**Background**

Our customers buy silverware as gifts, and many ask for a lighter to match. We want a refillable pocket lighter that burns light petrol from a wick. Its owner carries it daily, lights it with one hand and keeps it for decades. It is a premium product: feel and finish come before cost, though cost is not free of limits.

**Goals**

- Shut, it is no larger than 40 × 40 × 15 mm. Dry, it weighs at most 80 g.
- One thumb opens the lid with at most 5 N at its edge. The lid stays open by itself, clear of the flame, and holds itself shut in the pocket.
- Shutting the lid puts out the flame and closes off the wick, so that petrol does not dry away.
- The thumb strikes from below the foot of the flame.
- One filling is at least 3 ml, held so that it does not slosh.
- At least 3.5 mm of each flint's length can be used.
- It looks like table silver. When shut it reads as one block, with joints that do not catch the eye.

**Constraints**

- Volume: 300 a year.
- It takes standard lighter flints, 2.4 × 5 mm, and standard 2.5 mm cotton wick cord.
- The owner refuels without tools, changes the flint with at most a small screwdriver, and can renew the wick and whatever holds the fuel.
- The striker withstands a thumb pressing with 40 N. The open lid withstands 30 N pushed backwards at its middle. The tank holds 20 kPa when warmed.
- It lives among lint, keys and hand sweat, and its inside is wet with petrol.
- Samples must pass the lighter safety standard ISO 9994, including its limit on flame height.
- We are a small metalware and fine-mechanics workshop. We turn, mill, press, cast, engrave, solder, polish and plate. Local firms offer heat treatment, grinding, gear cutting, wire work, stamping and moulding, and merchants supply stock hardware.

## Design

**What the thumb and the pocket ask for**

1. Three loads size the metal: 40 N on the striker, 30 N at the middle of the open lid, and 20 kPa in the tank. The lid also needs a closing force of its own, because a cover that merely rests on the wick does not seal it.

**Fitting fire into one corner**

2. The case is a block 34 × 13 × 36 mm with the front upper corner cut away for wick and striker. A hood on a pivoted arm fills that corner. The alternative is a lid across the whole top. It would remove everything above the 24.4 mm deck, where the flint feed and the arm's pivot lie, and they would take their room from the fuel.

3. The step is L-shaped. On the roller side the head runs forward to 26.8 mm, to bring the flint close to its wheel. On the wick side it stops at 20.8 mm, which keeps that part of it 8.9 mm behind the wick.

4. The striker's axle stands upright. Laid across the case, a 9.9 mm roller and a 4.4 mm spark wheel take 14.3 mm. Of the 15 mm allowed, that leaves 0.7 mm for two bearings and nothing for the wick. Upright, the roller shows on the broad face below the hood. The rim of its grip is 4.2 mm below the mouth of the wick tube, so the thumb works under the flame.

**A lid that rests only at its ends**

5. A friction hinge would hold the hood open but could not press it shut. Here a sprung plunger pushes on the arm's heel. The heel lies 2.5 mm behind the pivot when shut and 2.9 mm in front when open, and crosses centre at 41° of a 91° swing.

6. The spring has a rate of about 6.7 N/mm and gives 14 N open, 17 N shut and 23 N at centre. Shut, 17 × 2.5 = 42 N mm. At the lip, 21 mm from the pivot, that is 2.0 N before friction. Open, 14 × 2.9 = 41 N mm holds the heel against a step in the slot.

7. Pushed back with 30 N at 13.8 mm from the pivot, and with the spring's 41 N mm added, the heel meets its step with (30 × 13.8 + 41) / 2.45 = 186 N, and the pin carries about 220 N. In double shear its 1.2 mm section sees 220 / (2 × 1.13) = 97 MPa, and in bending across the slot about 88 / 0.17 = 520 MPa, so it is hardened steel, which yields above 1300 MPa. The weakest section of the arm is the tongue in the hood, 3 × 2.2 mm: 30 × 6.4 / 2.42 = 79 MPa. The lid's middle lies 3.1 mm beside the arm, so twist adds 30 × 3.1 / 3.3 = 28 MPa of shear. Together that is 93 MPa, which even nickel silver softened by soldering bears, as it yields at about 120 MPa or more.

**Closing a bell that arrives on an arc**

8. The snuffer is a bell under the hood's roof. Its rim leaves the wick tube at 18 to 23° to the vertical, so a close straight socket would jam. Two 45° bevels part freely. The spring presses them together with 42 / 17.2 = 2.4 N, less friction.

9. The snuffer must be the only closing stop. The hood's rim therefore stays 0.4 mm above the deck, and the arm 0.2 mm clear of its slot's rear end and floor.

10. The wick is trimmed to 2.6 mm across and 2.4 mm long. The short bare length limits the flame, and the bell's 3.9 mm bore swings past it with 0.1 mm to spare.

**Making sparks with little effort**

11. Roller and wheel are fast together. At 8.6 against 5.2 mm diameter, the thumb needs only 0.6 of the drag at the flint, before friction on the axle. The wheel is O1 steel at 62 HRC with 24 cross-cut teeth.

12. The axle is held at both ends: in a bush in the ledge and in an ear on the flint nose. As a point load at the middle of the 18.1 mm span, 40 N gives 40 × 18.1 / 4 = 181 N mm, or about 250 MPa in the 1.95 mm shank. Cold-drawn 303 bears that, with a yield of about 400 MPa. The ear takes up to 23 N in its own plane. It is weakest near the nose, where it is a segment 3.5 mm wide and 0.6 mm thick with a modulus of about 0.62 mm³: 23 × 2.3 / 0.62 = 85 MPa, which soldered nickel silver still bears. The screw's shoulder seats in the bush, so tightening it cannot pinch the roller's 0.1 mm end play.

13. The flint lies level in the head, in a 2.6 mm bore, with spring and screw behind it. The spring, at about 0.95 N/mm, is compressed 7.2 mm on a new flint and 3.2 mm after 4 mm of wear: about 7 N and 3 N. A sliding door covers the screw. The flint spring does not load it, and a ball plunger holds it.

**Looking like one piece of silver**

14. The case is nickel silver with 5 µm of silver. Sterling is about a fifth denser and would use up nearly the whole 80 g. Brass would show yellow where the plating wears; nickel silver stays white.

15. Reeds at 1.25 mm pitch, 0.2 mm deep, cover the sides, ends and top. Body, door, arm and hood share one reed pattern, so the lines run on across the joints.

**Keeping petrol in**

16. The tank is milled from below, with outer walls of 0.9 mm at the reeds' crests and 0.7 mm at their roots. Cotton wadding holds the fuel. At 20 kPa the widest panel sees 0.31 × 0.02 × (24.4 / 0.7)² = 7.5 MPa. The bores for flint, plunger, detent and axle are blind to the tank.

17. The cap has an M7 × 0.5 thread and a folding wire key, so no tool is needed. A straight wire through the filler reaches the wick's passage, which is meant to let wick and wadding be renewed.

**Making 300 a year**

At this number, dies for casting or stamping would not pay.

- Body, hood, arm, door, base: milled from bar. Pocket corners are round, except where the arm's slot is broached square.
- Wick tube, snuffer, axle bush, flint tip: turned.
- Flint nose: turned, then milled; its ear is drilled after soldering.
- Roller: turned and reamed, ribs hobbed. The wheel's seat is masked from the plating.
- Spark wheel: turned, grooved, hardened; bore and faces ground.
- Pivot pin and plunger: turned from 420 stainless steel and hardened; the plunger is also ground.
- Screws and cap: turned, then slotted or grooved.
- Springs: coiled. Cap key: bent from wire.
- Bought: flint, wick cord, wadding, 6 × 9 × 0.5 mm nitrile washer, 3 × 4 mm ball plunger.

**Assembly**

1. Silver-solder bush, wick tube, flint nose and base into the body, and arm and snuffer into the hood. Lap the two bevels together.
2. Leak-test, polish and plate. Springs and cotton wait until the heating is over.
3. Drop in the arm spring and greased plunger, press the arm down and drive the pivot pin.
4. Press the wheel on the roller, slide both under the ear and fit the axle screw with thread locker.
5. Load flint, tip, spring and screw from the rear. Press in the ball plunger and slide the door down.
6. Draw in the wick, pack the wadding through the filler and trim the wick.
7. Stake the key into the cap, fit the washer, fill and close.

**Check against the brief**

- Size: met, 35.2 × 36 × 13.6 mm over lip and roller, within 40 × 40 × 15 mm.
- Mass: estimated at 64 to 68 g; to be weighed.
- Opening force: 2.0 N before friction, estimated below 4 N even dry; to be tested.
- Lid rests at both ends: met, with 41 to 42 N mm. Open, it stands 6 mm behind the wick.
- Snuffing and slow drying: to be tested, also with frayed fibres on the seat.
- Thumb below the flame: met, by 4.2 mm.
- Fuel: about 6.7 cm³ of room, so 3 ml fills 45% of it; to be tested with packed cotton.
- Flint use: 4 mm provided for; sparking at 2.8 N, with the weakest spring, to be tested.
- Silver look and joints: plating and continuous reeds provide for them, but a 0.4 mm gap shows round the hood; to be judged on samples.
- Standard flint and cord: met, with a 2.6 mm bore for the flint and a 2.6 mm passage for the cord, which the tube's 2.25 mm bore grips.
- Owner's upkeep: met for fuel, by the folding key, and for the flint, by one slotted screw; only the flint needs a screwdriver. Renewing wick and wadding through the filler is to be tried.
- 40 N and 30 N: met by the workings above. The heel may press a narrow flat into its step.
- 20 kPa: met for the walls. The washer, squeezed 20%, is to be tested, and so is the snuffer's seat, which the pressure lifts with 0.02 × 13.2 = 0.3 N.
- Life among keys: missed, because they can turn the roller while the hood is shut.
- Lint, sweat and petrol: nitrile and silver solder stand petrol. Lint and sweat are not shown; the springs are bare spring steel, so stainless or plated wire must be settled before release.
- Decades of use: not shown. At 23 N the arm spring sees 1.39 × 8 × 23 × 2.25 / (π × 0.55³) = 1100 MPa, so its wire grade and fatigue life must be worked out.
- ISO 9994: to be tested.
- Cost: not costed.

Trade-offs I accept:

- A frayed wick brushes the snuffer and needs trimming.
- A flint spring 10% off its rate gives up to 7.6 N new, or as little as 2.8 N worn. This stays open until that is shown to spark; if it does not, the spring must be made stiffer.
- With a new flint, about 2.6 N is left on the screw when its thread lets go.
What I do not accept, and must change:

- The roller stays exposed when shut and can turn in a pocket, though wheel and wick are then covered. Keys could so strike sparks under a hood wet with petrol: before release the shut hood must be made to lock the roller, which it does not do yet, and the snuffer must still seat wherever the roller has stopped. A rigid tooth could land on a rib and hold the snuffer off its seat, so a sprung catch has to be worked out. It must find room in a hood that clears the wheel by only 0.3 mm, hold the roller against keys, and leave enough of the 2.4 N that closes the snuffer.
- Heating during a long burn is untested. It could burn the thumb that shuts the lid, so lip and roller have to be measured after such a burn before release; if they are too hot to touch, the wick must be trimmed shorter, which may make it harder to light.

design.py (build123d, millimetres) builds the pieces and their assembly, and ends with product, the parts list, where each made piece names the folder of its shop programs. Its other words: bodies: what moves as one, the first standing still; joins: how the copies of a body hold; joints: a tree, each at 0 in the pose drawn; after: joints that move first; holds_by: the pair that keeps a setting, or hand, or load; lifted: off the floor for this move; stops: copies that meet at the end of a range; followers: pushed along until they touch; springs: their two ends; order: each copy with the way it comes from, and how far; show: about six seconds of the product at work; comes_out: pulls right out; in_place: wound, tied or threaded where it sits; yearly: how many are made in a year; spec: the ratings, loads, sizes and flows of such a product; aside: pushed off its place meanwhile.

FILE: design.py
"""Reeded lift-arm petrol lighter, standing open. The wick end is the front (+x), the roller side is near (-y)."""

from functools import cache
from math import asin, cos, degrees, radians, tan

from build123d import *


# Case
LENGTH, THICK, HEIGHT = 34, 13, 36
REED, REED_DEPTH, CORNER_RISE, EDGE_R = 1.25, 0.2, 0.75, 0.6
SIDE_GROOVES = [LENGTH / 2 + REED * (k - 12.5) for k in range(26)]
END_GROOVES = [REED * (k - 4) for k in range(9)]
NEAR_STEP, FAR_STEP, DECK_Z, LEDGE_Z = 26.8, 20.8, 24.4, 14.3
STEP_R = 1.6  # inside corner of the step
SOLDER_GAP, LEAD_IN, RELIEF = 0.05, 0.2, 0.9

# Lift arm; its sizes and the hood's are taken from the pivot, with the hood shut
PIVOT_X, PIVOT_Z, PIN_D, PIN_LENGTH = 13.8, 34.4, 1.2, 12.4
KNURL_D, KNURL_LENGTH = 1.28, 3  # the pin's knurl is drawn plain, over its crests
ARM_Y, ARM_THICK, SWING, ARM_HOLE = 3.1, 3, 91, 1.25
ARM_BACK = HEIGHT - PIVOT_Z
BELLY = [(1.2, -2.4), (4.7, -1.7), (8, -1.5)]
TAIL, HEEL_LEVER, HEEL_DROP, HEEL_R, HEEL_ARC = 2.9, 2.5, 2.9, 0.7, (176, 111)  # the heel's round nose is the cam; lever and drop place its centre
HEEL_UP = Vector(-HEEL_LEVER, -HEEL_DROP).rotate(Axis.Z, SWING)  # that centre with the arm up
TONGUE = 7  # lap in a groove under the hood's roof
SLOT_X, SLOT_WIDTH = 10.4, ARM_THICK + 0.1  # the shut arm stays clear of the slot's end and floor, so that the snuffer is its only stop
SLOT_Y = ARM_Y - SLOT_WIDTH / 2
STOP_X, SLOT_FLOOR = PIVOT_X + HEEL_UP.X + HEEL_R, 32.35  # the spring holds the raised arm's heel against this step in the slot
WELL_FLOOR, WELL_R, BROACH_Z = 28.6, 0.8, 30.4  # behind the step the slot is deeper; its corners are square as far down as the heel goes
PLUNGER_X, PLUNGER_BORE, PLUNGER_D, PLUNGER_LENGTH = (SLOT_X + STOP_X) / 2, 3, 2.96, 8
SHOE_D, SHOE_THICK = 6.5, 1  # the plunger's head lies under the whole sweep of the heel; both are greased
ARM_SPRING = dict(wire=0.55, outer=2.8, active_coils=12, free_length=12.6, fitted_length=10.5)  # 14 N open, 17 N shut, 23 N on the way
PLUNGER_Z = PIVOT_Z + HEEL_UP.Y - HEEL_R - PLUNGER_LENGTH
SPRING_FLOOR = PLUNGER_Z - ARM_SPRING["fitted_length"]

# Hood
HOOD_GAP, HOOD_WALL = 0.4, 0.8
HOOD_ROOF, HOOD_R, ROOF_SEAT = 1.3, 1.2, 0.4
HOOD_FRONT, HOOD_RIM = LENGTH - PIVOT_X, DECK_Z + HOOD_GAP - PIVOT_Z
HOOD_NEAR, HOOD_FAR = NEAR_STEP + HOOD_GAP - PIVOT_X, FAR_STEP + HOOD_GAP - PIVOT_X
HOOD_NOTCH, CEILING = SLOT_Y + 0.3, ARM_BACK - HOOD_ROOF
LIP, LIP_R, LIP_WIDTH, LIP_BAND, COVE_R = 1.2, 13, 11.6, 2.25, 1.6

# Roller, spark wheel and axle; their heights are taken from the ledge
AXLE_X, AXLE_Y = 30.3, -2.8
ROLLER_D, ROLLER_HEIGHT, ROLLER_CHAMFER, ROLLER_CROWN = 8.6, 9.9, 0.6, 0.3
ROLLER_RIBS, RIB_DEPTH, RIB_GROOVE = 24, 0.25, 0.55
RECESS_D, RECESS_HEIGHT, RECESS_Y = ROLLER_D + 0.4, ROLLER_HEIGHT + 0.5, 0.8
COLLAR_D, COLLAR_TOP = 4, 12.7
THRUST, ROLLER_BORE = 0.1, 2
WHEEL_D, WHEEL_HEIGHT, WHEEL_BORE = 5.2, 4.4, 3
SLEEVE_D, SLEEVE_BORE = WHEEL_BORE + 0.03, 2.1  # a plain press fit; under it the bore is relieved, so that it cannot close on the axle
TEETH, TOOTH_LEAD, TOOTH_DEPTH = 24, 19.2, 0.35
END_PLAY = 0.1  # set by a gauge under the ear while the nose is soldered
EAR_D, EAR_THICK, EAR_HOLE = 5, 0.6, 2
EAR_Z = COLLAR_TOP + WHEEL_HEIGHT + END_PLAY
HEAD_D, HEAD_HEIGHT, HEAD_CHAMFER, DRIVER_SLOT, DRIVER_DEPTH, SLOT_ANGLE = 3.8, 1.2, 0.3, 0.7, 0.7, -48
HEAD_Z = EAR_Z + EAR_THICK + 0.15
AXLE_D, AXLE_THREAD, AXLE_PITCH, THREAD_LENGTH, TAP_DEPTH, TAP_HOLE = 1.95, 1.6, 0.35, 3.2, 3.8, 4.5  # M1.6
AXLE_NECK = 1.15
SOCKET_D, SOCKET_DEPTH = 2, 1.2  # the axle's shank stands in the bush, so that the thumb cannot bend its neck
BUSH_D, BUSH_LENGTH, BUSH_HEAD, BUSH_HEAD_HEIGHT = 3, 6.8, 4.4, 1.2  # tapped blind, then soldered into the ledge

# Flint feed, for a standard lighter flint 2.4 x 5, which the spring presses on the wheel with 6.9 N new and 3.1 N worn
FLINT_Z, FLINT_D, FLINT_LENGTH, FLINT_BORE, FLINT_WEAR = 29.6, 2.4, 5, 2.6, 4
NOSE_D, NOSE_LENGTH, NOSE_FLARE, NOSE_HOLLOW = 5.2, 1.7, 7.5, WHEEL_D + 0.6
NOSE_REACH, EAR_RISE = AXLE_X - NEAR_STEP, LEDGE_Z + EAR_Z - FLINT_Z
NOSE_SEAT, NOSE_SPIGOT = 4, 2.5
TIP_LENGTH, STEM_D, STEM_LENGTH = 2.5, 1.75, 1.2  # the stems are tight in the spring's end coils, so that tip and spring come out on the screw
PLUG_D, PLUG_PITCH, PLUG_SHANK, PLUG_TAP, PLUG_NECK = 3, 0.5, 4.5, 5.5, 2.3  # flint screw M3
PLUG_HEAD, PLUG_HEAD_HEIGHT, PLUG_SEAT = 3.8, 1.3, 3.9
DOOR_THICK, DOOR_WIDTH, DOOR_PLAY = 1.3, 11.1, 0.05
DOOR_HEIGHT, DOOR_R, DOVETAIL = 9.5, 3.1, 30
NICK_DROP, NICK_WIDTH, NICK_LENGTH, NICK_DEPTH = 6, 1.2, 6, 0.65
FLINT_X = AXLE_X - WHEEL_D / 2 - FLINT_LENGTH
PLUG_X = DOOR_THICK + 0.1 + PLUG_HEAD_HEIGHT
FLINT_SPRING = dict(wire=0.35, outer=2.35, active_coils=20, free_length=20.2, fitted_length=FLINT_X - TIP_LENGTH - PLUG_X - PLUG_SHANK)

# The door's detent: a press-fit ball plunger 3 x 4 with collar, in a hole 3 H7
DETENT_DROP, DETENT_D, DETENT_TIGHT, DETENT_LENGTH, DETENT_COLLAR, DETENT_COLLAR_HEIGHT = 2.8, 3, 0.04, 4, 3.6, 0.6
DETENT_SEAT, DETENT_HOLE, BALL_D, BALL_STROKE = 3.7, 5.5, 2.4, 0.6
DIMPLE_D, DIMPLE_SLOPE, RAMP_D, RAMP_DEPTH, RAMP_SLOPE = 2, 31, 3.175, 0.65, 20
DIMPLE_DEPTH = DIMPLE_D / 2 * tan(radians(DIMPLE_SLOPE))
BALL_X = DOOR_THICK - DOOR_PLAY - DIMPLE_DEPTH + BALL_D / 2 / cos(radians(DIMPLE_SLOPE))

# Wick and snuffer
WICK_X, WICK_Y, WICK_D = 31, 3.5, 2.5
TUFT_D, TUFT_TOP = 2.6, 30.8
TUBE_D, TUBE_HEIGHT, TUBE_HEAD, TUBE_HEAD_HEIGHT, TUBE_BEVEL = 3.6, 4, 4.1, 0.8, 0.3
TUBE_BORE, TUBE_SEAT, TUBE_SPIGOT, WICK_PASSAGE = 2.25, 3, 2, 2.6  # the tube's bore grips the cord
SNUFFER_D, SNUFFER_MOUTH, SNUFFER_BORE, SNUFFER_END = 4.6, 4.3, 3.9, 1  # its bevel is lapped on the tube's before plating
SNUFFER_Z = DECK_Z + TUBE_HEIGHT - TUBE_BEVEL - (SNUFFER_MOUTH - TUBE_HEAD) / 2
SNUFFER_LENGTH = PIVOT_Z + CEILING + ROOF_SEAT - SNUFFER_Z
WICK_RUN = [(WICK_X, WICK_Y, 8), (22, -2.5, 8), (22, -2.5, 20), (14, -2.5, 20), (14, -2.5, 8)]

# Tank and filler
WALL, TANK_R, BASE_THICK, BASE_R = 0.9, 3.2, 1.2, 1.6
TANK_Y, LOW_ROOF = THICK / 2 - WALL, 11.8
TANK = [  # rear, front, near side, far side and roof of each pocket; they pass round the ledge, the deck and the bores
    (WALL, LENGTH - WALL, -TANK_Y, TANK_Y, LOW_ROOF),
    (16.3, 25, -TANK_Y, TANK_Y, 23.5),
    (WALL, 11.7, -TANK_Y, TANK_Y, 25.6),
    (WALL, 25, -TANK_Y, 0.85, 25.6),
    (2.1, 25, -TANK_Y, 0.85, 26.8),
    (2.1, 9.7, -0.85, TANK_Y, 28),
]
FILLER_X = 24  # a straight wire through the filler reaches the wick's passage
FILLER_D, FILLER_PITCH, CAP_SHANK = 7, 0.5, 3.1  # thread M7 x 0.5
SEAL_BORE, SEAL_D, SEAL_THICK, SEAL_SQUEEZED = 6, 9, 0.5, 0.4  # a flat washer, which stays on the cap's neck
CAP_D, CAP_FLANGE, CAP_LEAD, CAP_Z = 9, 0.75, 0.35, 2.3
CAP_RECESS, BOSS_FOOT, BOSS_D = 9.2, 10.8, 9.2
SEAT_Z, BOSS_HEIGHT = CAP_Z + SEAL_SQUEEZED, CAP_Z + CAP_SHANK
BOSS_STEP = SEAT_Z + WALL
HUB_D, HUB_WIDTH, HUB_HEIGHT, HUB_MOUTH = 4.5, 2.6, 1.45, 0.7
KEY_WIRE, KEY_R, KEY_BEND, KEY_TIP, KEY_PINCH = 1.2, 3.7, 1.3, 1.9, 0.02
KEY_DROP = CAP_FLANGE + KEY_WIRE / 2 + 0.1

LOW = (Align.CENTER, Align.CENTER, Align.MIN)
HIGH = (Align.CENTER, Align.CENTER, Align.MAX)
CORNER = (Align.MIN, Align.MIN, Align.MIN)


def turned(*outline):
    """A round piece about z, from its half section as (diameter, z)."""
    with BuildPart() as piece:
        with BuildSketch(Plane.XZ):
            Polygon(*[(d / 2, z) for d, z in outline], align=None)
        revolve(axis=Axis.Z)
    return piece.part


@cache
def reeded_case():
    """The shut case as one block; body, door, arm and hood are cut from it, so that their reeds line up."""
    side, end = THICK / 2 - REED_DEPTH, LENGTH - REED_DEPTH
    faces = [[(x, side) for x in SIDE_GROOVES], [(end, y) for y in END_GROOVES[::-1]],
             [(x, -side) for x in SIDE_GROOVES[::-1]], [(REED_DEPTH, y) for y in END_GROOVES]]
    top = [(x, HEIGHT - REED_DEPTH) for x in (SIDE_GROOVES[0] - REED, *SIDE_GROOVES, SIDE_GROOVES[-1] + REED)]
    with BuildPart() as envelope:
        with BuildSketch(Plane.XY.offset(-0.02)), Locations((LENGTH / 2, 0)):
            RectangleRounded(LENGTH + 0.04, THICK + 0.04, 0.8)
        extrude(amount=HEIGHT + 0.04)
        fillet(envelope.edges().filter_by(Plane.XY), EDGE_R)
    with BuildPart() as case:
        with BuildSketch():
            with BuildLine():
                for grooves, following in zip(faces, faces[1:] + faces[:1]):
                    for a, b in zip(grooves, grooves[1:]):
                        SagittaArc(a, b, REED_DEPTH)
                    SagittaArc(grooves[-1], following[0], CORNER_RISE)
            make_face()
        extrude(amount=HEIGHT + 1)
        with BuildSketch(Plane.XZ):
            with BuildLine():
                for a, b in zip(top, top[1:]):
                    SagittaArc(a, b, REED_DEPTH)
                Polyline(top[-1], (LENGTH + 1, top[-1][1]), (LENGTH + 1, HEIGHT + 2), (-1, HEIGHT + 2), (-1, top[0][1]), top[0])
            make_face()
        extrude(amount=THICK, both=True, mode=Mode.SUBTRACT)
        add(envelope.part, mode=Mode.INTERSECT)
    return case.part


def dovetail(play):
    """The door's way in the rear face, less play all round; it is open at the top."""
    with BuildPart() as way:
        with BuildSketch(Plane.YZ.offset(DOOR_THICK - play)), Locations((0, HEIGHT)):
            RectangleRounded(DOOR_WIDTH - 3 * play, 2 * DOOR_HEIGHT - 3 * play, DOOR_R - 1.5 * play)
        extrude(amount=-DOOR_THICK - 0.2, taper=DOVETAIL)
    return way.part


def tank_room():
    with BuildPart() as room:
        for rear, front, near, far, roof in TANK:
            with BuildSketch(), Locations((rear, near)):
                RectangleRounded(front - rear, far - near, TANK_R, align=CORNER[:2])
            extrude(amount=roof)
    return room.part


def make_body():
    with BuildPart() as body:
        add(reeded_case())
        # L-shaped step for the hood
        with BuildSketch(Plane.XY.offset(DECK_Z)) as step:
            Polygon((NEAR_STEP, -THICK), (2 * LENGTH, -THICK), (2 * LENGTH, THICK), (FAR_STEP, THICK), (FAR_STEP, SLOT_Y), (NEAR_STEP, SLOT_Y), align=None)
            fillet(step.vertices().group_by(Axis.X)[0].sort_by(Axis.Y)[0], STEP_R)
        extrude(amount=HEIGHT, mode=Mode.SUBTRACT)
        # Recess for the roller
        with BuildSketch(Plane.XY.offset(LEDGE_Z)):
            with Locations((AXLE_X, AXLE_Y)):
                Circle(RECESS_D / 2)
            Polygon((NEAR_STEP, -THICK), (2 * LENGTH, -THICK), (2 * LENGTH, RECESS_Y), (AXLE_X, RECESS_Y), (NEAR_STEP, AXLE_Y), align=None)
        extrude(amount=RECESS_HEIGHT, mode=Mode.SUBTRACT)
        # Slot and pivot for the arm
        with Locations((SLOT_X, ARM_Y, SLOT_FLOOR)):
            Box(LENGTH, SLOT_WIDTH, HEIGHT, align=(Align.MIN, Align.CENTER, Align.MIN), mode=Mode.SUBTRACT)
        with Locations((PLUNGER_X, ARM_Y, BROACH_Z)):
            Box(STOP_X - SLOT_X, SLOT_WIDTH, HEIGHT, align=LOW, mode=Mode.SUBTRACT)
        with BuildSketch(Plane.XY.offset(WELL_FLOOR)), Locations((PLUNGER_X, ARM_Y)):
            RectangleRounded(STOP_X - SLOT_X, SLOT_WIDTH, WELL_R)
        extrude(amount=BROACH_Z - WELL_FLOOR, mode=Mode.SUBTRACT)
        with Locations(Plane.XZ), Locations((PIVOT_X, PIVOT_Z)):
            Hole(PIN_D / 2)
        # Bores for the plunger, the axle's bush, the wick, the flint and the door's detent
        with Locations((PLUNGER_X, ARM_Y, SPRING_FLOOR)):
            Cylinder(PLUNGER_BORE / 2, HEIGHT, align=LOW, mode=Mode.SUBTRACT)
        with Locations((AXLE_X, AXLE_Y, LEDGE_Z)):
            CounterBoreHole(BUSH_D / 2 + SOLDER_GAP, BUSH_HEAD / 2 + SOLDER_GAP, BUSH_HEAD_HEIGHT, BUSH_LENGTH)
        with Locations((WICK_X, WICK_Y, DECK_Z)):
            CounterBoreHole(WICK_PASSAGE / 2, TUBE_SEAT / 2, TUBE_SPIGOT + 0.1, DECK_Z - LOW_ROOF + 1)
        with Locations(Plane.YZ.offset(NEAR_STEP)), Locations((AXLE_Y, FLINT_Z)):
            CounterBoreHole(FLINT_BORE / 2, NOSE_SEAT / 2, NOSE_SPIGOT + SOLDER_GAP)
        with Locations(Location((DOOR_THICK, AXLE_Y, FLINT_Z), (0, -90, 0))):
            CounterBoreHole(PLUG_D / 2, PLUG_SEAT / 2, PLUG_X - DOOR_THICK, PLUG_X - DOOR_THICK + PLUG_TAP)
        with Locations(Location((DOOR_THICK, 0, HEIGHT - DETENT_DROP), (0, -90, 0))):
            CounterBoreHole(DETENT_D / 2, DETENT_SEAT / 2, DETENT_COLLAR_HEIGHT, DETENT_HOLE)
        add(dovetail(0), mode=Mode.SUBTRACT)
        # Tank; the base lies on its four round corners
        add(tank_room(), mode=Mode.SUBTRACT)
        with BuildSketch(), Locations((LENGTH / 2, 0)):
            RectangleRounded(LENGTH - 2 * WALL, 2 * TANK_Y, BASE_R)
        extrude(amount=BASE_THICK, mode=Mode.SUBTRACT)
    return body.part


def make_base():
    with BuildPart() as base:
        with BuildSketch(), Locations((LENGTH / 2 - FILLER_X, 0)):
            RectangleRounded(LENGTH - 2 * (WALL + SOLDER_GAP), 2 * (TANK_Y - SOLDER_GAP), BASE_R - SOLDER_GAP)
        extrude(amount=BASE_THICK)
        Cylinder(BOSS_FOOT / 2, BOSS_STEP, align=LOW)
        Cylinder(BOSS_D / 2, BOSS_HEIGHT, align=LOW)
        Cylinder(CAP_RECESS / 2, SEAT_Z, align=LOW, mode=Mode.SUBTRACT)
        Hole(FILLER_D / 2)
    return base.part


def make_axle_bush():
    with BuildPart() as bush:
        Cylinder(BUSH_HEAD / 2, BUSH_HEAD_HEIGHT, align=HIGH)
        Cylinder(BUSH_D / 2, BUSH_LENGTH, align=HIGH)
        CounterBoreHole(AXLE_THREAD / 2, SOCKET_D / 2, SOCKET_DEPTH, SOCKET_DEPTH + TAP_HOLE)
    return bush.part


def make_flint_door():
    """It covers the flint screw, and bears no load."""
    inside, foot = DOOR_THICK - DOOR_PLAY, 1.5 * DOOR_PLAY - DOOR_HEIGHT
    with BuildPart() as door:
        with Locations((0, 0, -HEIGHT)):
            add(reeded_case())
            add(dovetail(DOOR_PLAY), mode=Mode.INTERSECT)
        # Dimple and lead-in ramp for the detent's ball, and thumbnail nick
        with Locations(Location((inside, 0, -DETENT_DROP), (0, -90, 0))):
            Cone(DIMPLE_D / 2, 0, DIMPLE_DEPTH, align=LOW, mode=Mode.SUBTRACT)
        with Locations(Location((inside - RAMP_DEPTH, 0, foot), (0, RAMP_SLOPE, 0))):
            Cylinder(RAMP_D / 2, 2 * RAMP_D, align=(Align.MIN, Align.CENTER, Align.CENTER), mode=Mode.SUBTRACT)
        with BuildSketch(Plane.YZ), Locations((0, -NICK_DROP)):
            SlotOverall(NICK_LENGTH, NICK_WIDTH)
        extrude(amount=NICK_DEPTH, both=True, mode=Mode.SUBTRACT)
    return door.part


def arm_outline():
    """The arm from the side, without its reeds."""
    tip, back, top = HOOD_FAR + TONGUE, ARM_BACK + 0.02, CEILING + ROOF_SEAT
    with BuildSketch(Plane.XZ) as outline:
        with BuildLine():
            ThreePointArc(*BELLY)
            nose = CenterArc((-HEEL_LEVER, -HEEL_DROP), HEEL_R, *HEEL_ARC)
            Polyline(BELLY[-1], (tip, BELLY[-1][1]), (tip, top), (HOOD_FAR, top), (HOOD_FAR, back), (-TAIL, back), nose @ 0)
            Line(nose @ 1, BELLY[0])
        make_face()
        fillet(outline.vertices().group_by(Axis.Y)[-1].sort_by(Axis.X)[0], HEEL_R)
    return outline.sketch


def make_lift_arm():
    """Of half-hard bar; a copper chill on the heel keeps it so while the tongue is soldered."""
    with BuildPart() as arm:
        extrude(arm_outline(), ARM_THICK / 2, both=True)
        with Locations((-PIVOT_X, -ARM_Y, -PIVOT_Z)):
            add(reeded_case(), mode=Mode.INTERSECT)
        with Locations(Plane.XZ):
            Hole(ARM_HOLE / 2)
    return arm.part

def make_hood():
    band, lip_top = ARM_BACK - LIP_BAND, ARM_BACK - 0.05
    with BuildPart() as lip:
        with BuildSketch(Plane.XY.offset(band)), Locations((HOOD_FRONT + LIP - LIP_R, 0)):
            Circle(LIP_R)
        extrude(amount=lip_top - band)
        fillet(lip.edges().sort_by(Axis.Z)[-1], EDGE_R - 0.1)
        with Locations((HOOD_FRONT - HOOD_WALL + 0.1, -LIP_WIDTH / 2, band)):
            Box(2 * LIP, LIP_WIDTH, LIP_BAND, align=CORNER, mode=Mode.INTERSECT)
        with Locations(Plane.XZ), Locations((HOOD_FRONT + COVE_R, band)):
            Hole(COVE_R)
    with BuildPart() as hood:
        with BuildSketch(Plane.XY.offset(HOOD_RIM)):
            Polygon((HOOD_NEAR, -THICK), (LENGTH, -THICK), (LENGTH, THICK), (HOOD_FAR, THICK), (HOOD_FAR, HOOD_NOTCH), (HOOD_NEAR, HOOD_NOTCH), align=None)
        extrude(amount=HEIGHT)
        with Locations((-PIVOT_X, 0, -PIVOT_Z)):
            add(reeded_case(), mode=Mode.INTERSECT)
        add(lip.part)
        # The front reeds end in a cross groove under the lip
        with BuildSketch(Plane.XZ), Locations((HOOD_FRONT + 0.3, band)):
            RegularPolygon(REED_DEPTH + 0.32, 4)
        extrude(amount=THICK, both=True, mode=Mode.SUBTRACT)
        with BuildSketch(Plane.YZ.offset(HOOD_FRONT - HOOD_WALL)), Locations((0, CEILING)):
            RectangleRounded(THICK - 2 * HOOD_WALL, HEIGHT, HOOD_R, align=HIGH[1:])
        extrude(amount=-LENGTH, mode=Mode.SUBTRACT)
        # Seats that place the snuffer and the arm's tongue for soldering
        with Locations((WICK_X - PIVOT_X, WICK_Y, CEILING + ROOF_SEAT)):
            Cylinder(SNUFFER_D / 2 + SOLDER_GAP, HEIGHT, align=HIGH, mode=Mode.SUBTRACT)
        with Locations((0, ARM_Y, CEILING + ROOF_SEAT)):
            Box(2 * (WICK_X - PIVOT_X), ARM_THICK + 2 * SOLDER_GAP, HOOD_ROOF, align=HIGH, mode=Mode.SUBTRACT)
    return hood.part


NOSE_BLANK = [(NOSE_SEAT - 2 * SOLDER_GAP, -NOSE_SPIGOT), (NOSE_SEAT - 2 * SOLDER_GAP, 0), (NOSE_D, 0), (NOSE_D, NOSE_LENGTH),
              (NOSE_FLARE, NOSE_LENGTH + (NOSE_FLARE - NOSE_D) / 2)]

def make_flint_nose():
    """A tube along x, from the face of the step, whose top runs on as the axle's ear."""
    with BuildPart() as nose:
        add(turned((0, -NOSE_SPIGOT), *NOSE_BLANK, (NOSE_FLARE, 2 * NOSE_REACH), (0, 2 * NOSE_REACH)), rotation=(0, 90, 0))
        with BuildSketch(Plane.XY.offset(EAR_RISE + EAR_THICK)):
            Rectangle(2 * NOSE_LENGTH, NOSE_FLARE)
            Rectangle(2 * NOSE_REACH, EAR_D)
            with Locations((NOSE_REACH, 0)):
                Circle(EAR_D / 2)
                Circle(EAR_HOLE / 2, mode=Mode.SUBTRACT)
        extrude(amount=-NOSE_FLARE, mode=Mode.INTERSECT)
        # Its end hugs the wheel, and is open on the wick side for the sparks
        with BuildSketch(Plane.XY.offset(EAR_RISE)):
            with Locations((NOSE_REACH, 0)):
                Circle(NOSE_HOLLOW / 2)
                Rectangle(NOSE_HOLLOW, NOSE_FLARE, align=(Align.CENTER, Align.MIN))
                Rectangle(2 * (NOSE_REACH - NOSE_LENGTH), NOSE_FLARE)
                Rectangle(NOSE_FLARE, NOSE_FLARE, align=(Align.MIN, Align.CENTER))
        extrude(amount=-NOSE_FLARE, mode=Mode.SUBTRACT)
        with Locations(Plane.YZ):
            Hole(FLINT_BORE / 2)
    return nose.part


def make_thumb_roller():
    top = COLLAR_TOP + WHEEL_HEIGHT
    with BuildPart() as roller:
        add(turned((ROLLER_BORE, 0), (COLLAR_D, 0), (COLLAR_D, THRUST), (ROLLER_D, THRUST), (ROLLER_D, ROLLER_HEIGHT - ROLLER_CHAMFER),
                   (ROLLER_D - 2 * ROLLER_CHAMFER, ROLLER_HEIGHT), (COLLAR_D, ROLLER_HEIGHT + ROLLER_CROWN), (COLLAR_D, COLLAR_TOP),
                   (SLEEVE_D, COLLAR_TOP), (SLEEVE_D, top - 2 * LEAD_IN), (SLEEVE_D - LEAD_IN, top), (SLEEVE_BORE, top),
                   (SLEEVE_BORE, COLLAR_TOP - 2 * LEAD_IN), (ROLLER_BORE, COLLAR_TOP - 2 * LEAD_IN)))
        with BuildSketch(), PolarLocations(ROLLER_D / 2, ROLLER_RIBS, start_angle=180 / ROLLER_RIBS):
            Polygon((-RIB_DEPTH, -RIB_GROOVE / 4), (RIB_DEPTH, -RIB_GROOVE * 3 / 4), (RIB_DEPTH, RIB_GROOVE * 3 / 4), (-RIB_DEPTH, RIB_GROOVE / 4), align=None)
        extrude(amount=ROLLER_HEIGHT, mode=Mode.SUBTRACT)
    return roller.part


def make_spark_wheel():
    """Cross-cut: right-hand and left-hand V grooves meet in sharp points, which are hardened as they are cut."""
    length = WHEEL_HEIGHT + 0.2
    with BuildPart() as wheel:
        add(turned((WHEEL_BORE, 0), (2 * WHEEL_D, 0), (2 * WHEEL_D, WHEEL_HEIGHT), (WHEEL_BORE, WHEEL_HEIGHT)))
        for hand, tip in (1, WHEEL_D / 2), (-1, WHEEL_D / 2 - 0.02):
            with BuildSketch(Plane.XY.offset(-0.1), mode=Mode.PRIVATE) as teeth:
                Polygon(*[Vector(tip - TOOTH_DEPTH * (k % 2), 0).rotate(Axis.Z, 180 * k / TEETH) for k in range(2 * TEETH)], align=None)
            add(Solid.extrude_linear_with_rotation(teeth.face(), (0, 0, 0), (0, 0, length), hand * 360 * length / TOOTH_LEAD), mode=Mode.INTERSECT)
    return wheel.part


def make_axle_screw():
    """Its shoulder seats in the bush, so that the head cannot pinch the ear; striking tends to tighten it."""
    top, neck, tip = HEAD_Z + HEAD_HEIGHT, -SOCKET_DEPTH - RELIEF, -SOCKET_DEPTH - THREAD_LENGTH
    with BuildPart() as screw:
        add(turned((0, tip), (AXLE_NECK, tip), (AXLE_THREAD, tip + LEAD_IN), (AXLE_THREAD, neck), (AXLE_NECK, neck),
                   (AXLE_NECK, -SOCKET_DEPTH), (AXLE_D, -SOCKET_DEPTH), (AXLE_D, HEAD_Z), (HEAD_D, HEAD_Z),
                   (HEAD_D, top - HEAD_CHAMFER), (HEAD_D - 2 * HEAD_CHAMFER, top), (0, top)))
        with Locations((0, 0, top)):
            Box(2 * HEAD_D, DRIVER_SLOT, DRIVER_DEPTH, align=HIGH, mode=Mode.SUBTRACT)
    return screw.part


def make_wick_tube():
    spigot, neck = TUBE_SEAT - 2 * SOLDER_GAP, TUBE_HEIGHT - TUBE_HEAD_HEIGHT
    return turned((TUBE_BORE, -TUBE_SPIGOT), (spigot, -TUBE_SPIGOT), (spigot, 0), (TUBE_D, 0), (TUBE_D, neck), (TUBE_HEAD, neck),
                  (TUBE_HEAD, TUBE_HEIGHT - TUBE_BEVEL), (TUBE_HEAD - 2 * TUBE_BEVEL, TUBE_HEIGHT), (TUBE_BORE, TUBE_HEIGHT))


def make_snuffer():
    depth = SNUFFER_LENGTH - SNUFFER_END
    return turned((SNUFFER_MOUTH, 0), (SNUFFER_D, 0), (SNUFFER_D, SNUFFER_LENGTH), (0, SNUFFER_LENGTH), (0, depth), (SNUFFER_BORE, depth),
                  (SNUFFER_BORE, (SNUFFER_MOUTH - SNUFFER_BORE) / 2))


def make_pivot_pin():
    """It is hardened to bear the arm at its stop; its near end is knurled, and bites into the body."""
    knurl = PIN_LENGTH - KNURL_LENGTH
    return turned((0, 0), (PIN_D - 2 * LEAD_IN, 0), (PIN_D, LEAD_IN), (PIN_D, knurl), (KNURL_D, knurl), (KNURL_D, PIN_LENGTH), (0, PIN_LENGTH))


def make_plunger():
    neck = PLUNGER_LENGTH - SHOE_THICK
    with BuildPart() as plunger:
        add(turned((0, 0), (PLUNGER_D - LEAD_IN, 0), (PLUNGER_D, LEAD_IN / 2), (PLUNGER_D, neck), (0, neck)))
        with BuildSketch(Plane.XY.offset(neck)):
            Circle(SHOE_D / 2)
            Rectangle(SHOE_D, ARM_THICK, mode=Mode.INTERSECT)
        extrude(amount=SHOE_THICK)
    return plunger.part


STEM = [(0, -STEM_LENGTH), (STEM_D - 2 * LEAD_IN, -STEM_LENGTH), (STEM_D, LEAD_IN - STEM_LENGTH), (STEM_D, 0)]


def make_flint_tip():
    return turned(*STEM, (FLINT_D, 0), (FLINT_D, TIP_LENGTH), (0, TIP_LENGTH))


def make_flint_screw():
    """It carries the flint spring, and lets it down turn by turn."""
    neck, top = PLUG_SHANK - RELIEF, PLUG_SHANK + PLUG_HEAD_HEIGHT
    with BuildPart() as screw:
        add(turned(*STEM, (PLUG_NECK, 0), (PLUG_D, (PLUG_D - PLUG_NECK) / 2), (PLUG_D, neck), (PLUG_NECK, neck), (PLUG_NECK, PLUG_SHANK),
                   (PLUG_HEAD, PLUG_SHANK), (PLUG_HEAD, top), (0, top)))
        with Locations((0, 0, top)):
            Box(2 * PLUG_HEAD, DRIVER_SLOT, DRIVER_DEPTH, align=HIGH, mode=Mode.SUBTRACT)
    return screw.part


def make_detent_sleeve():
    d, room = DETENT_D + DETENT_TIGHT, BALL_D + 0.06
    return turned((0, -DETENT_LENGTH), (d, -DETENT_LENGTH), (d, -DETENT_COLLAR_HEIGHT), (DETENT_COLLAR, -DETENT_COLLAR_HEIGHT), (DETENT_COLLAR, 0),
                  (BALL_D - 0.3, 0), (room, -0.4), (room, 0.3 - DETENT_LENGTH), (0, 0.3 - DETENT_LENGTH))


def make_detent_ball():
    with BuildPart() as ball:
        Sphere(BALL_D / 2)
    return ball.part


def coil(wire, outer, fitted_length, **_):
    return turned((outer - 2 * wire, 0), (outer, 0), (outer, fitted_length), (outer - 2 * wire, fitted_length))


def make_arm_spring():
    return coil(**ARM_SPRING)


def make_flint_spring():
    return coil(**FLINT_SPRING)


def make_fuel_cap(staked=True):
    """The key lies in a groove across the hub, whose lips are staked down on it until it turns stiffly and stays folded."""
    wire, groove = KEY_WIRE / 2, KEY_WIRE - KEY_PINCH if staked else KEY_WIRE
    with BuildPart() as cap:
        add(turned((0, -CAP_FLANGE), (CAP_D, -CAP_FLANGE), (CAP_D, 0), (SEAL_BORE, 0), (SEAL_BORE, RELIEF), (FILLER_D, RELIEF),
                   (FILLER_D, CAP_SHANK - CAP_LEAD), (FILLER_D - 2 * CAP_LEAD, CAP_SHANK), (0, CAP_SHANK)))
        with BuildSketch(Plane.XY.offset(-CAP_FLANGE)):
            Circle(HUB_D / 2)
            Rectangle(HUB_WIDTH, CAP_D, mode=Mode.INTERSECT)
        extrude(amount=-HUB_HEIGHT)
        with BuildSketch(Plane.XZ), Locations((0, -KEY_DROP)):
            Rectangle(groove, wire, align=(Align.CENTER, Align.MIN))
            Rectangle(HUB_MOUTH if staked else groove, HUB_HEIGHT, align=HIGH[1:])
            Circle(groove / 2)
        extrude(amount=HUB_D, both=True, mode=Mode.SUBTRACT)
        if staked:
            chamfer(cap.faces().group_by(Axis.Z)[0].edges().filter_by(Axis.Y).sort_by(Axis.X)[::3], 0.4)
    return cap.part


KEY_TURN = degrees(asin(KEY_BEND / (KEY_R - KEY_BEND)))
KEY_Y = (KEY_R - KEY_BEND) * cos(radians(KEY_TURN))


def make_cap_key():
    """A folding bow of quarter-hard wire; its tips are the hinge."""
    with BuildPart() as key:
        with BuildLine() as bow:
            run = Line((0, KEY_Y - KEY_TIP), (0, KEY_Y))
            for radius, angle in (KEY_BEND, 90 + KEY_TURN), (KEY_R, 180 - 2 * KEY_TURN), (KEY_BEND, 90 + KEY_TURN):
                run = JernArc(run @ 1, run % 1, radius, angle)
            Line(run @ 1, (0, KEY_TIP - KEY_Y))
        with BuildSketch(Plane((0, KEY_Y - KEY_TIP, 0), z_dir=(0, 1, 0))):
            Circle(KEY_WIRE / 2)
        sweep(path=bow.wire())
    return key.part


def make_cap_seal():
    return turned((SEAL_BORE, 0), (SEAL_D, 0), (SEAL_D, SEAL_THICK), (SEAL_BORE, SEAL_THICK))


def make_flint():
    with BuildPart() as flint:
        Cylinder(FLINT_D / 2, FLINT_LENGTH, align=LOW)
        chamfer(flint.edges().filter_by(GeomType.CIRCLE), 0.1)
    return flint.part


def make_wick():
    mouth = (WICK_X, WICK_Y, DECK_Z + TUBE_HEIGHT)
    with BuildPart() as wick:
        with Locations(mouth):
            Cylinder(TUFT_D / 2, TUFT_TOP - mouth[2], align=LOW)
        fillet(wick.edges().sort_by(Axis.Z)[-1], TUFT_D / 2 - 0.1)
        with BuildLine() as run:
            FilletPolyline(mouth, *WICK_RUN, radius=WICK_D)
        with BuildSketch(Plane(mouth)):
            Circle(WICK_D / 2)
        sweep(path=run.wire())
    return wick.part


def make_wadding():
    with BuildPart() as wadding:
        add(tank_room())
        with Locations((0, -THICK / 2, 0)):
            Box(LENGTH, THICK, BASE_THICK, align=CORNER, mode=Mode.SUBTRACT)
        with Locations((FILLER_X, 0, 0)):
            Box(BOSS_FOOT, THICK, BOSS_HEIGHT, align=LOW, mode=Mode.SUBTRACT)
        with Locations((AXLE_X, AXLE_Y, LEDGE_Z)):
            Cylinder(BUSH_D / 2, BUSH_LENGTH, align=HIGH, mode=Mode.SUBTRACT)
        add(make_wick(), mode=Mode.SUBTRACT)
    return wadding.part


if __name__ == "__main__":
    lifted = Location((PIVOT_X, 0, PIVOT_Z), (0, -SWING, 0))
    along_flint = lambda x, way=1: Location((x, AXLE_Y, FLINT_Z), (0, 90 * way, 0))
    assembly = Compound(children=[
        Location() * make_body(),  # Body-1
        Location((FILLER_X, 0, 0)) * make_base(),  # Base-1
        Location((AXLE_X, AXLE_Y, LEDGE_Z)) * make_axle_bush(),  # Axle bush-1
        Location((WICK_X, WICK_Y, DECK_Z)) * make_wick_tube(),  # Wick tube-1
        Location((NEAR_STEP, AXLE_Y, FLINT_Z)) * make_flint_nose(),  # Flint nose-1
        lifted * Location((0, ARM_Y, 0)) * make_lift_arm(),  # Lift arm-1
        lifted * make_hood(),  # Hood-1
        lifted * Location((WICK_X - PIVOT_X, WICK_Y, SNUFFER_Z - PIVOT_Z)) * make_snuffer(),  # Snuffer-1
        Location((PIVOT_X, PIN_LENGTH / 2, PIVOT_Z), (90, 0, 0)) * make_pivot_pin(),  # Pivot pin-1
        Location((PLUNGER_X, ARM_Y, PLUNGER_Z)) * make_plunger(),  # Plunger-1
        Location((PLUNGER_X, ARM_Y, SPRING_FLOOR)) * make_arm_spring(),  # Arm spring-1
        Location((AXLE_X, AXLE_Y, LEDGE_Z)) * make_thumb_roller(),  # Thumb roller-1
        Location((AXLE_X, AXLE_Y, LEDGE_Z + COLLAR_TOP)) * make_spark_wheel(),  # Spark wheel-1
        Location((AXLE_X, AXLE_Y, LEDGE_Z), (0, 0, SLOT_ANGLE)) * make_axle_screw(),  # Axle screw-1
        along_flint(FLINT_X) * make_flint(),  # Flint-1
        along_flint(FLINT_X - TIP_LENGTH) * make_flint_tip(),  # Flint tip-1
        along_flint(PLUG_X + PLUG_SHANK) * make_flint_spring(),  # Flint spring-1
        along_flint(PLUG_X + PLUG_SHANK, -1) * make_flint_screw(),  # Flint screw-1
        Location((DOOR_THICK, 0, HEIGHT - DETENT_DROP), (0, -90, 0)) * make_detent_sleeve(),  # Detent sleeve-1
        Location((BALL_X, 0, HEIGHT - DETENT_DROP)) * make_detent_ball(),  # Detent ball-1
        Location((0, 0, HEIGHT)) * make_flint_door(),  # Flint door-1
        Location() * make_wick(),  # Wick-1
        Location() * make_wadding(),  # Wadding-1
        Location((FILLER_X, 0, CAP_Z)) * make_fuel_cap(),  # Fuel cap-1
        Location((FILLER_X, 0, CAP_Z)) * make_cap_seal(),  # Cap seal-1
        Location((FILLER_X, 0, CAP_Z - KEY_DROP)) * make_cap_key(),  # Cap key-1
    ])


def made(name, material="nickel silver", finish="silver", **more):
    return {name: {"folder": name.lower().replace(" ", "_"), "material": material, "finish": finish, **more}}


def thread(male, d, pitch, start, end, at=lambda z: [0, 0, z]):
    return [{"male": male, "d": d, "pitch": pitch, "from": at(start), "to": at(end)}]


UP, DOWN, FRONT, REAR = [0, 0, 1], [0, 0, -1], [1, 0, 0], [-1, 0, 0]
DETENT = "press-fit ball plunger 3 x 4 with collar, stainless, 1.8 to 3.5 N"
product = {
    "name": "Reeded lift-arm petrol lighter",
    "yearly": 300,
    "pieces": {
        **made("Body", threads=thread(False, PLUG_D, PLUG_PITCH, PLUG_X, PLUG_X + PLUG_TAP, lambda x: [x, AXLE_Y, FLINT_Z])),
        **made("Base", threads=thread(False, FILLER_D, FILLER_PITCH, SEAT_Z, BOSS_HEIGHT)),
        **made("Axle bush", threads=thread(False, AXLE_THREAD, AXLE_PITCH, -SOCKET_DEPTH, -SOCKET_DEPTH - TAP_DEPTH)),
        **made("Wick tube"), **made("Flint nose"), **made("Flint door"),
        **made("Lift arm"), **made("Hood"), **made("Snuffer"), **made("Thumb roller"),
        **made("Pivot pin", "stainless steel 420", "stainless steel"),
        **made("Plunger", "stainless steel 420", "stainless steel"),
        **made("Spark wheel", "tool steel O1", "blackened steel"),
        **made("Axle screw", "stainless steel 303", "stainless steel",
               threads=thread(True, AXLE_THREAD, AXLE_PITCH, -SOCKET_DEPTH - RELIEF, -SOCKET_DEPTH - THREAD_LENGTH)),
        **made("Flint tip", "brass C360", "brass"),
        **made("Flint screw", "brass C360", "brass", threads=thread(True, PLUG_D, PLUG_PITCH, 0, PLUG_SHANK - RELIEF)),
        **made("Arm spring", "spring steel", "steel"), **made("Flint spring", "spring steel", "steel"),
        **made("Fuel cap", threads=thread(True, FILLER_D, FILLER_PITCH, RELIEF, CAP_SHANK), set=True),
        **made("Cap key", "stainless steel 304", "stainless steel"),
        "Cap seal": {"bought": "flat sealing washer 6 x 9 x 0.5, NBR", "material": "rubber NBR", "finish": "black rubber", "grams": 0.02},
        "Detent sleeve": {"bought": DETENT, "material": "stainless steel 303", "finish": "stainless steel", "grams": 0.1},
        "Detent ball": {"bought": DETENT, "material": "hardened stainless steel", "finish": "stainless steel", "grams": 0.06},
        "Flint": {"bought": "lighter flint 2.4 x 5", "material": "ferrocerium", "finish": "dark grey", "grams": 0.15},
        "Wick": {"bought": "braided cotton wick cord 2.5", "material": "cotton fabric", "finish": "#8f7c55 fabric", "grams": 0.2},
        "Wadding": {"bought": "cotton wadding", "material": "cotton fabric", "finish": "white felt", "grams": 0.7},
    },
    "bodies": {
        "case": ["Body-1"],
        "hood": ["Lift arm-1", "Hood-1", "Snuffer-1"],
        "plunger": ["Plunger-1"],
        "roller": ["Thumb roller-1", "Spark wheel-1"],
        "flint": ["Flint-1", "Flint tip-1"],
        "plug": ["Flint screw-1"],
        "ball": ["Detent ball-1"],
        "door": ["Flint door-1"],
        "cap": ["Fuel cap-1", "Cap seal-1"],
        "key": ["Cap key-1"],
    },
    "joins": [  # solder is silver solder, by torch
        ["Base-1", "Body-1", "solder"], ["Wick tube-1", "Body-1", "solder"], ["Flint nose-1", "Body-1", "solder"],
        ["Axle bush-1", "Body-1", "solder"], ["Lift arm-1", "Hood-1", "solder"], ["Snuffer-1", "Hood-1", "solder"],
        ["Pivot pin-1", "Body-1", "press"], ["Spark wheel-1", "Thumb roller-1", "press"], ["Detent sleeve-1", "Body-1", "press"],
    ],

    "joints": [
        {"name": "lift", "type": "hinge", "on": "case", "moves": "hood", "at": [PIVOT_X, ARM_Y, PIVOT_Z], "axis": [0, -1, 0],
         "range": [-SWING, 0], "holds_by": ["Plunger-1", "Lift arm-1"]},
        {"name": "plunger", "type": "slide", "on": "case", "moves": "plunger", "at": [PLUNGER_X, ARM_Y, PLUNGER_Z], "axis": UP, "range": [-1.5, 0]},
        {"name": "strike", "type": "hinge", "on": "case", "moves": "roller", "at": [AXLE_X, AXLE_Y, LEDGE_Z], "axis": DOWN},
        # The flint advances only as it wears away
        {"name": "feed", "type": "slide", "on": "case", "moves": "flint", "at": [FLINT_X, AXLE_Y, FLINT_Z], "axis": FRONT, "range": [0, FLINT_WEAR]},
        {"name": "plug", "type": "screw", "on": "case", "moves": "plug", "at": [PLUG_X, AXLE_Y, FLINT_Z], "axis": REAR, "pitch": PLUG_PITCH,
         "range": [0, 360 * PLUG_SHANK / PLUG_PITCH], "comes_out": True, "after": {"door": DOOR_HEIGHT}, "holds_by": ["Flint screw-1", "Body-1"]},
        {"name": "detent", "type": "slide", "on": "case", "moves": "ball", "at": [BALL_X, 0, HEIGHT - DETENT_DROP], "axis": FRONT,
         "range": [DOOR_THICK - BALL_STROKE + BALL_D / 2 - BALL_X, DOOR_THICK + BALL_D / 2 - BALL_X]},
        {"name": "door", "type": "slide", "on": "case", "moves": "door", "at": [DOOR_THICK / 2, 0, HEIGHT], "axis": UP,
         "range": [0, DOOR_HEIGHT], "comes_out": True, "holds_by": ["Detent ball-1", "Flint door-1"]},
        {"name": "cap", "type": "screw", "on": "case", "moves": "cap", "at": [FILLER_X, 0, CAP_Z], "axis": DOWN, "pitch": FILLER_PITCH,
         "range": [0, 360 * CAP_SHANK / FILLER_PITCH], "comes_out": True, "lifted": True, "after": {"key": 90},
         "holds_by": ["Cap seal-1", "Base-1"]},
        {"name": "key", "type": "hinge", "on": "cap", "moves": "key", "at": [FILLER_X, 0, CAP_Z - KEY_DROP], "axis": [0, -1, 0],
         "range": [0, 180], "lifted": True, "holds_by": ["Cap key-1", "Fuel cap-1"]},
    ],
    "stops": [
        {"joint": "lift", "at": -SWING, "between": ["Snuffer-1", "Wick tube-1"]},
        {"joint": "lift", "at": 0, "between": ["Lift arm-1", "Body-1"]},
        {"joint": "door", "at": 0, "between": ["Flint door-1", "Body-1"]},
    ],
    "followers": [
        {"joint": "plunger", "between": ["Plunger-1", "Lift arm-1"], "toward": 1},
        {"joint": "feed", "between": ["Flint-1", "Spark wheel-1"], "toward": 1},
        {"joint": "detent", "between": ["Detent ball-1", "Flint door-1"], "toward": -1},
    ],
    "springs": [  # the flint spring's end coils also grip the stems of tip and screw
        {"copy": "Arm spring-1", "from": ["case", [PLUNGER_X, ARM_Y, SPRING_FLOOR]], "to": ["plunger", [PLUNGER_X, ARM_Y, PLUNGER_Z]]},
        {"copy": "Flint spring-1", "from": ["plug", [PLUG_X + PLUG_SHANK, AXLE_Y, FLINT_Z]], "to": ["flint", [FLINT_X - TIP_LENGTH, AXLE_Y, FLINT_Z]]},
    ],

    "order": [
        {"put": ["Body-1"]},
        {"put": ["Axle bush-1"], "from": UP, "travel": 30},
        {"put": ["Wick tube-1"], "from": UP, "travel": 15},
        {"put": ["Flint nose-1"], "from": FRONT, "travel": 12},
        {"put": ["Base-1"], "from": DOWN, "travel": 15},
        {"group": "hood", "steps": [
            {"put": ["Hood-1"]},
            {"put": ["Lift arm-1"], "from": FRONT, "travel": 14},
            {"put": ["Snuffer-1"], "from": FRONT, "travel": 14}]},
        {"put": ["Arm spring-1"], "from": UP, "travel": 25},
        {"put": ["Plunger-1"], "from": UP, "travel": 14},
        {"put": ["@hood"], "from": UP, "travel": 8},
        {"put": ["Pivot pin-1"], "from": [0, -1, 0], "travel": 15},
        {"group": "roller", "steps": [
            {"put": ["Thumb roller-1"]},
            {"put": ["Spark wheel-1"], "from": UP, "travel": 6}]},
        {"put": ["@roller"], "from": [1, -1, 0], "travel": 14},
        {"put": ["Axle screw-1"], "from": UP, "travel": 25},
        {"put": ["Flint-1"], "from": REAR, "travel": 30},
        {"group": "follower", "steps": [
            {"put": ["Flint spring-1"]},
            {"put": ["Flint tip-1"], "from": FRONT, "travel": 4},
            {"put": ["Flint screw-1"], "from": REAR, "travel": 4}]},
        {"put": ["@follower"], "from": REAR, "travel": 25},
        {"put": ["Detent sleeve-1", "Detent ball-1"], "from": REAR, "travel": 8},
        {"put": ["Flint door-1"], "from": UP, "travel": 11, "aside": {"Detent ball-1": [0.45, 0, 0]}},
        {"put": ["Wick-1"], "in_place": "threaded"},
        {"put": ["Wadding-1"], "from": DOWN, "travel": 30},  # not in one lump: it is packed in tuft by tuft through the filler
        {"group": "cap", "steps": [
            {"put": ["Fuel cap-1"]},
            {"put": ["Cap key-1"], "from": DOWN, "travel": 4},
            {"put": ["Cap seal-1"], "from": UP, "travel": 5}]},
        {"put": ["@cap"], "from": DOWN, "travel": 15},
    ],
    "spec": {
        "size": [35, 13.6, 56], "grams": 63.8,
        "hot": {"Wick-1": 900},
        "loads": [{"on": "Thumb roller-1", "newtons": 40, "way": [0, 1, 0]}, {"joint": "lift", "newtons": 30}, {"in": "Body-1", "bar": 0.2}],
    },
    "show": [
        {"move": {"lift": -SWING}, "seconds": 1},
        {"move": {"lift": 0}, "seconds": 1},
        {"move": {"strike": 360}, "seconds": 1.5},
        {"move": {"lift": -SWING}, "seconds": 1.5},
        {"move": {"lift": 0}, "seconds": 1},
    ],
}
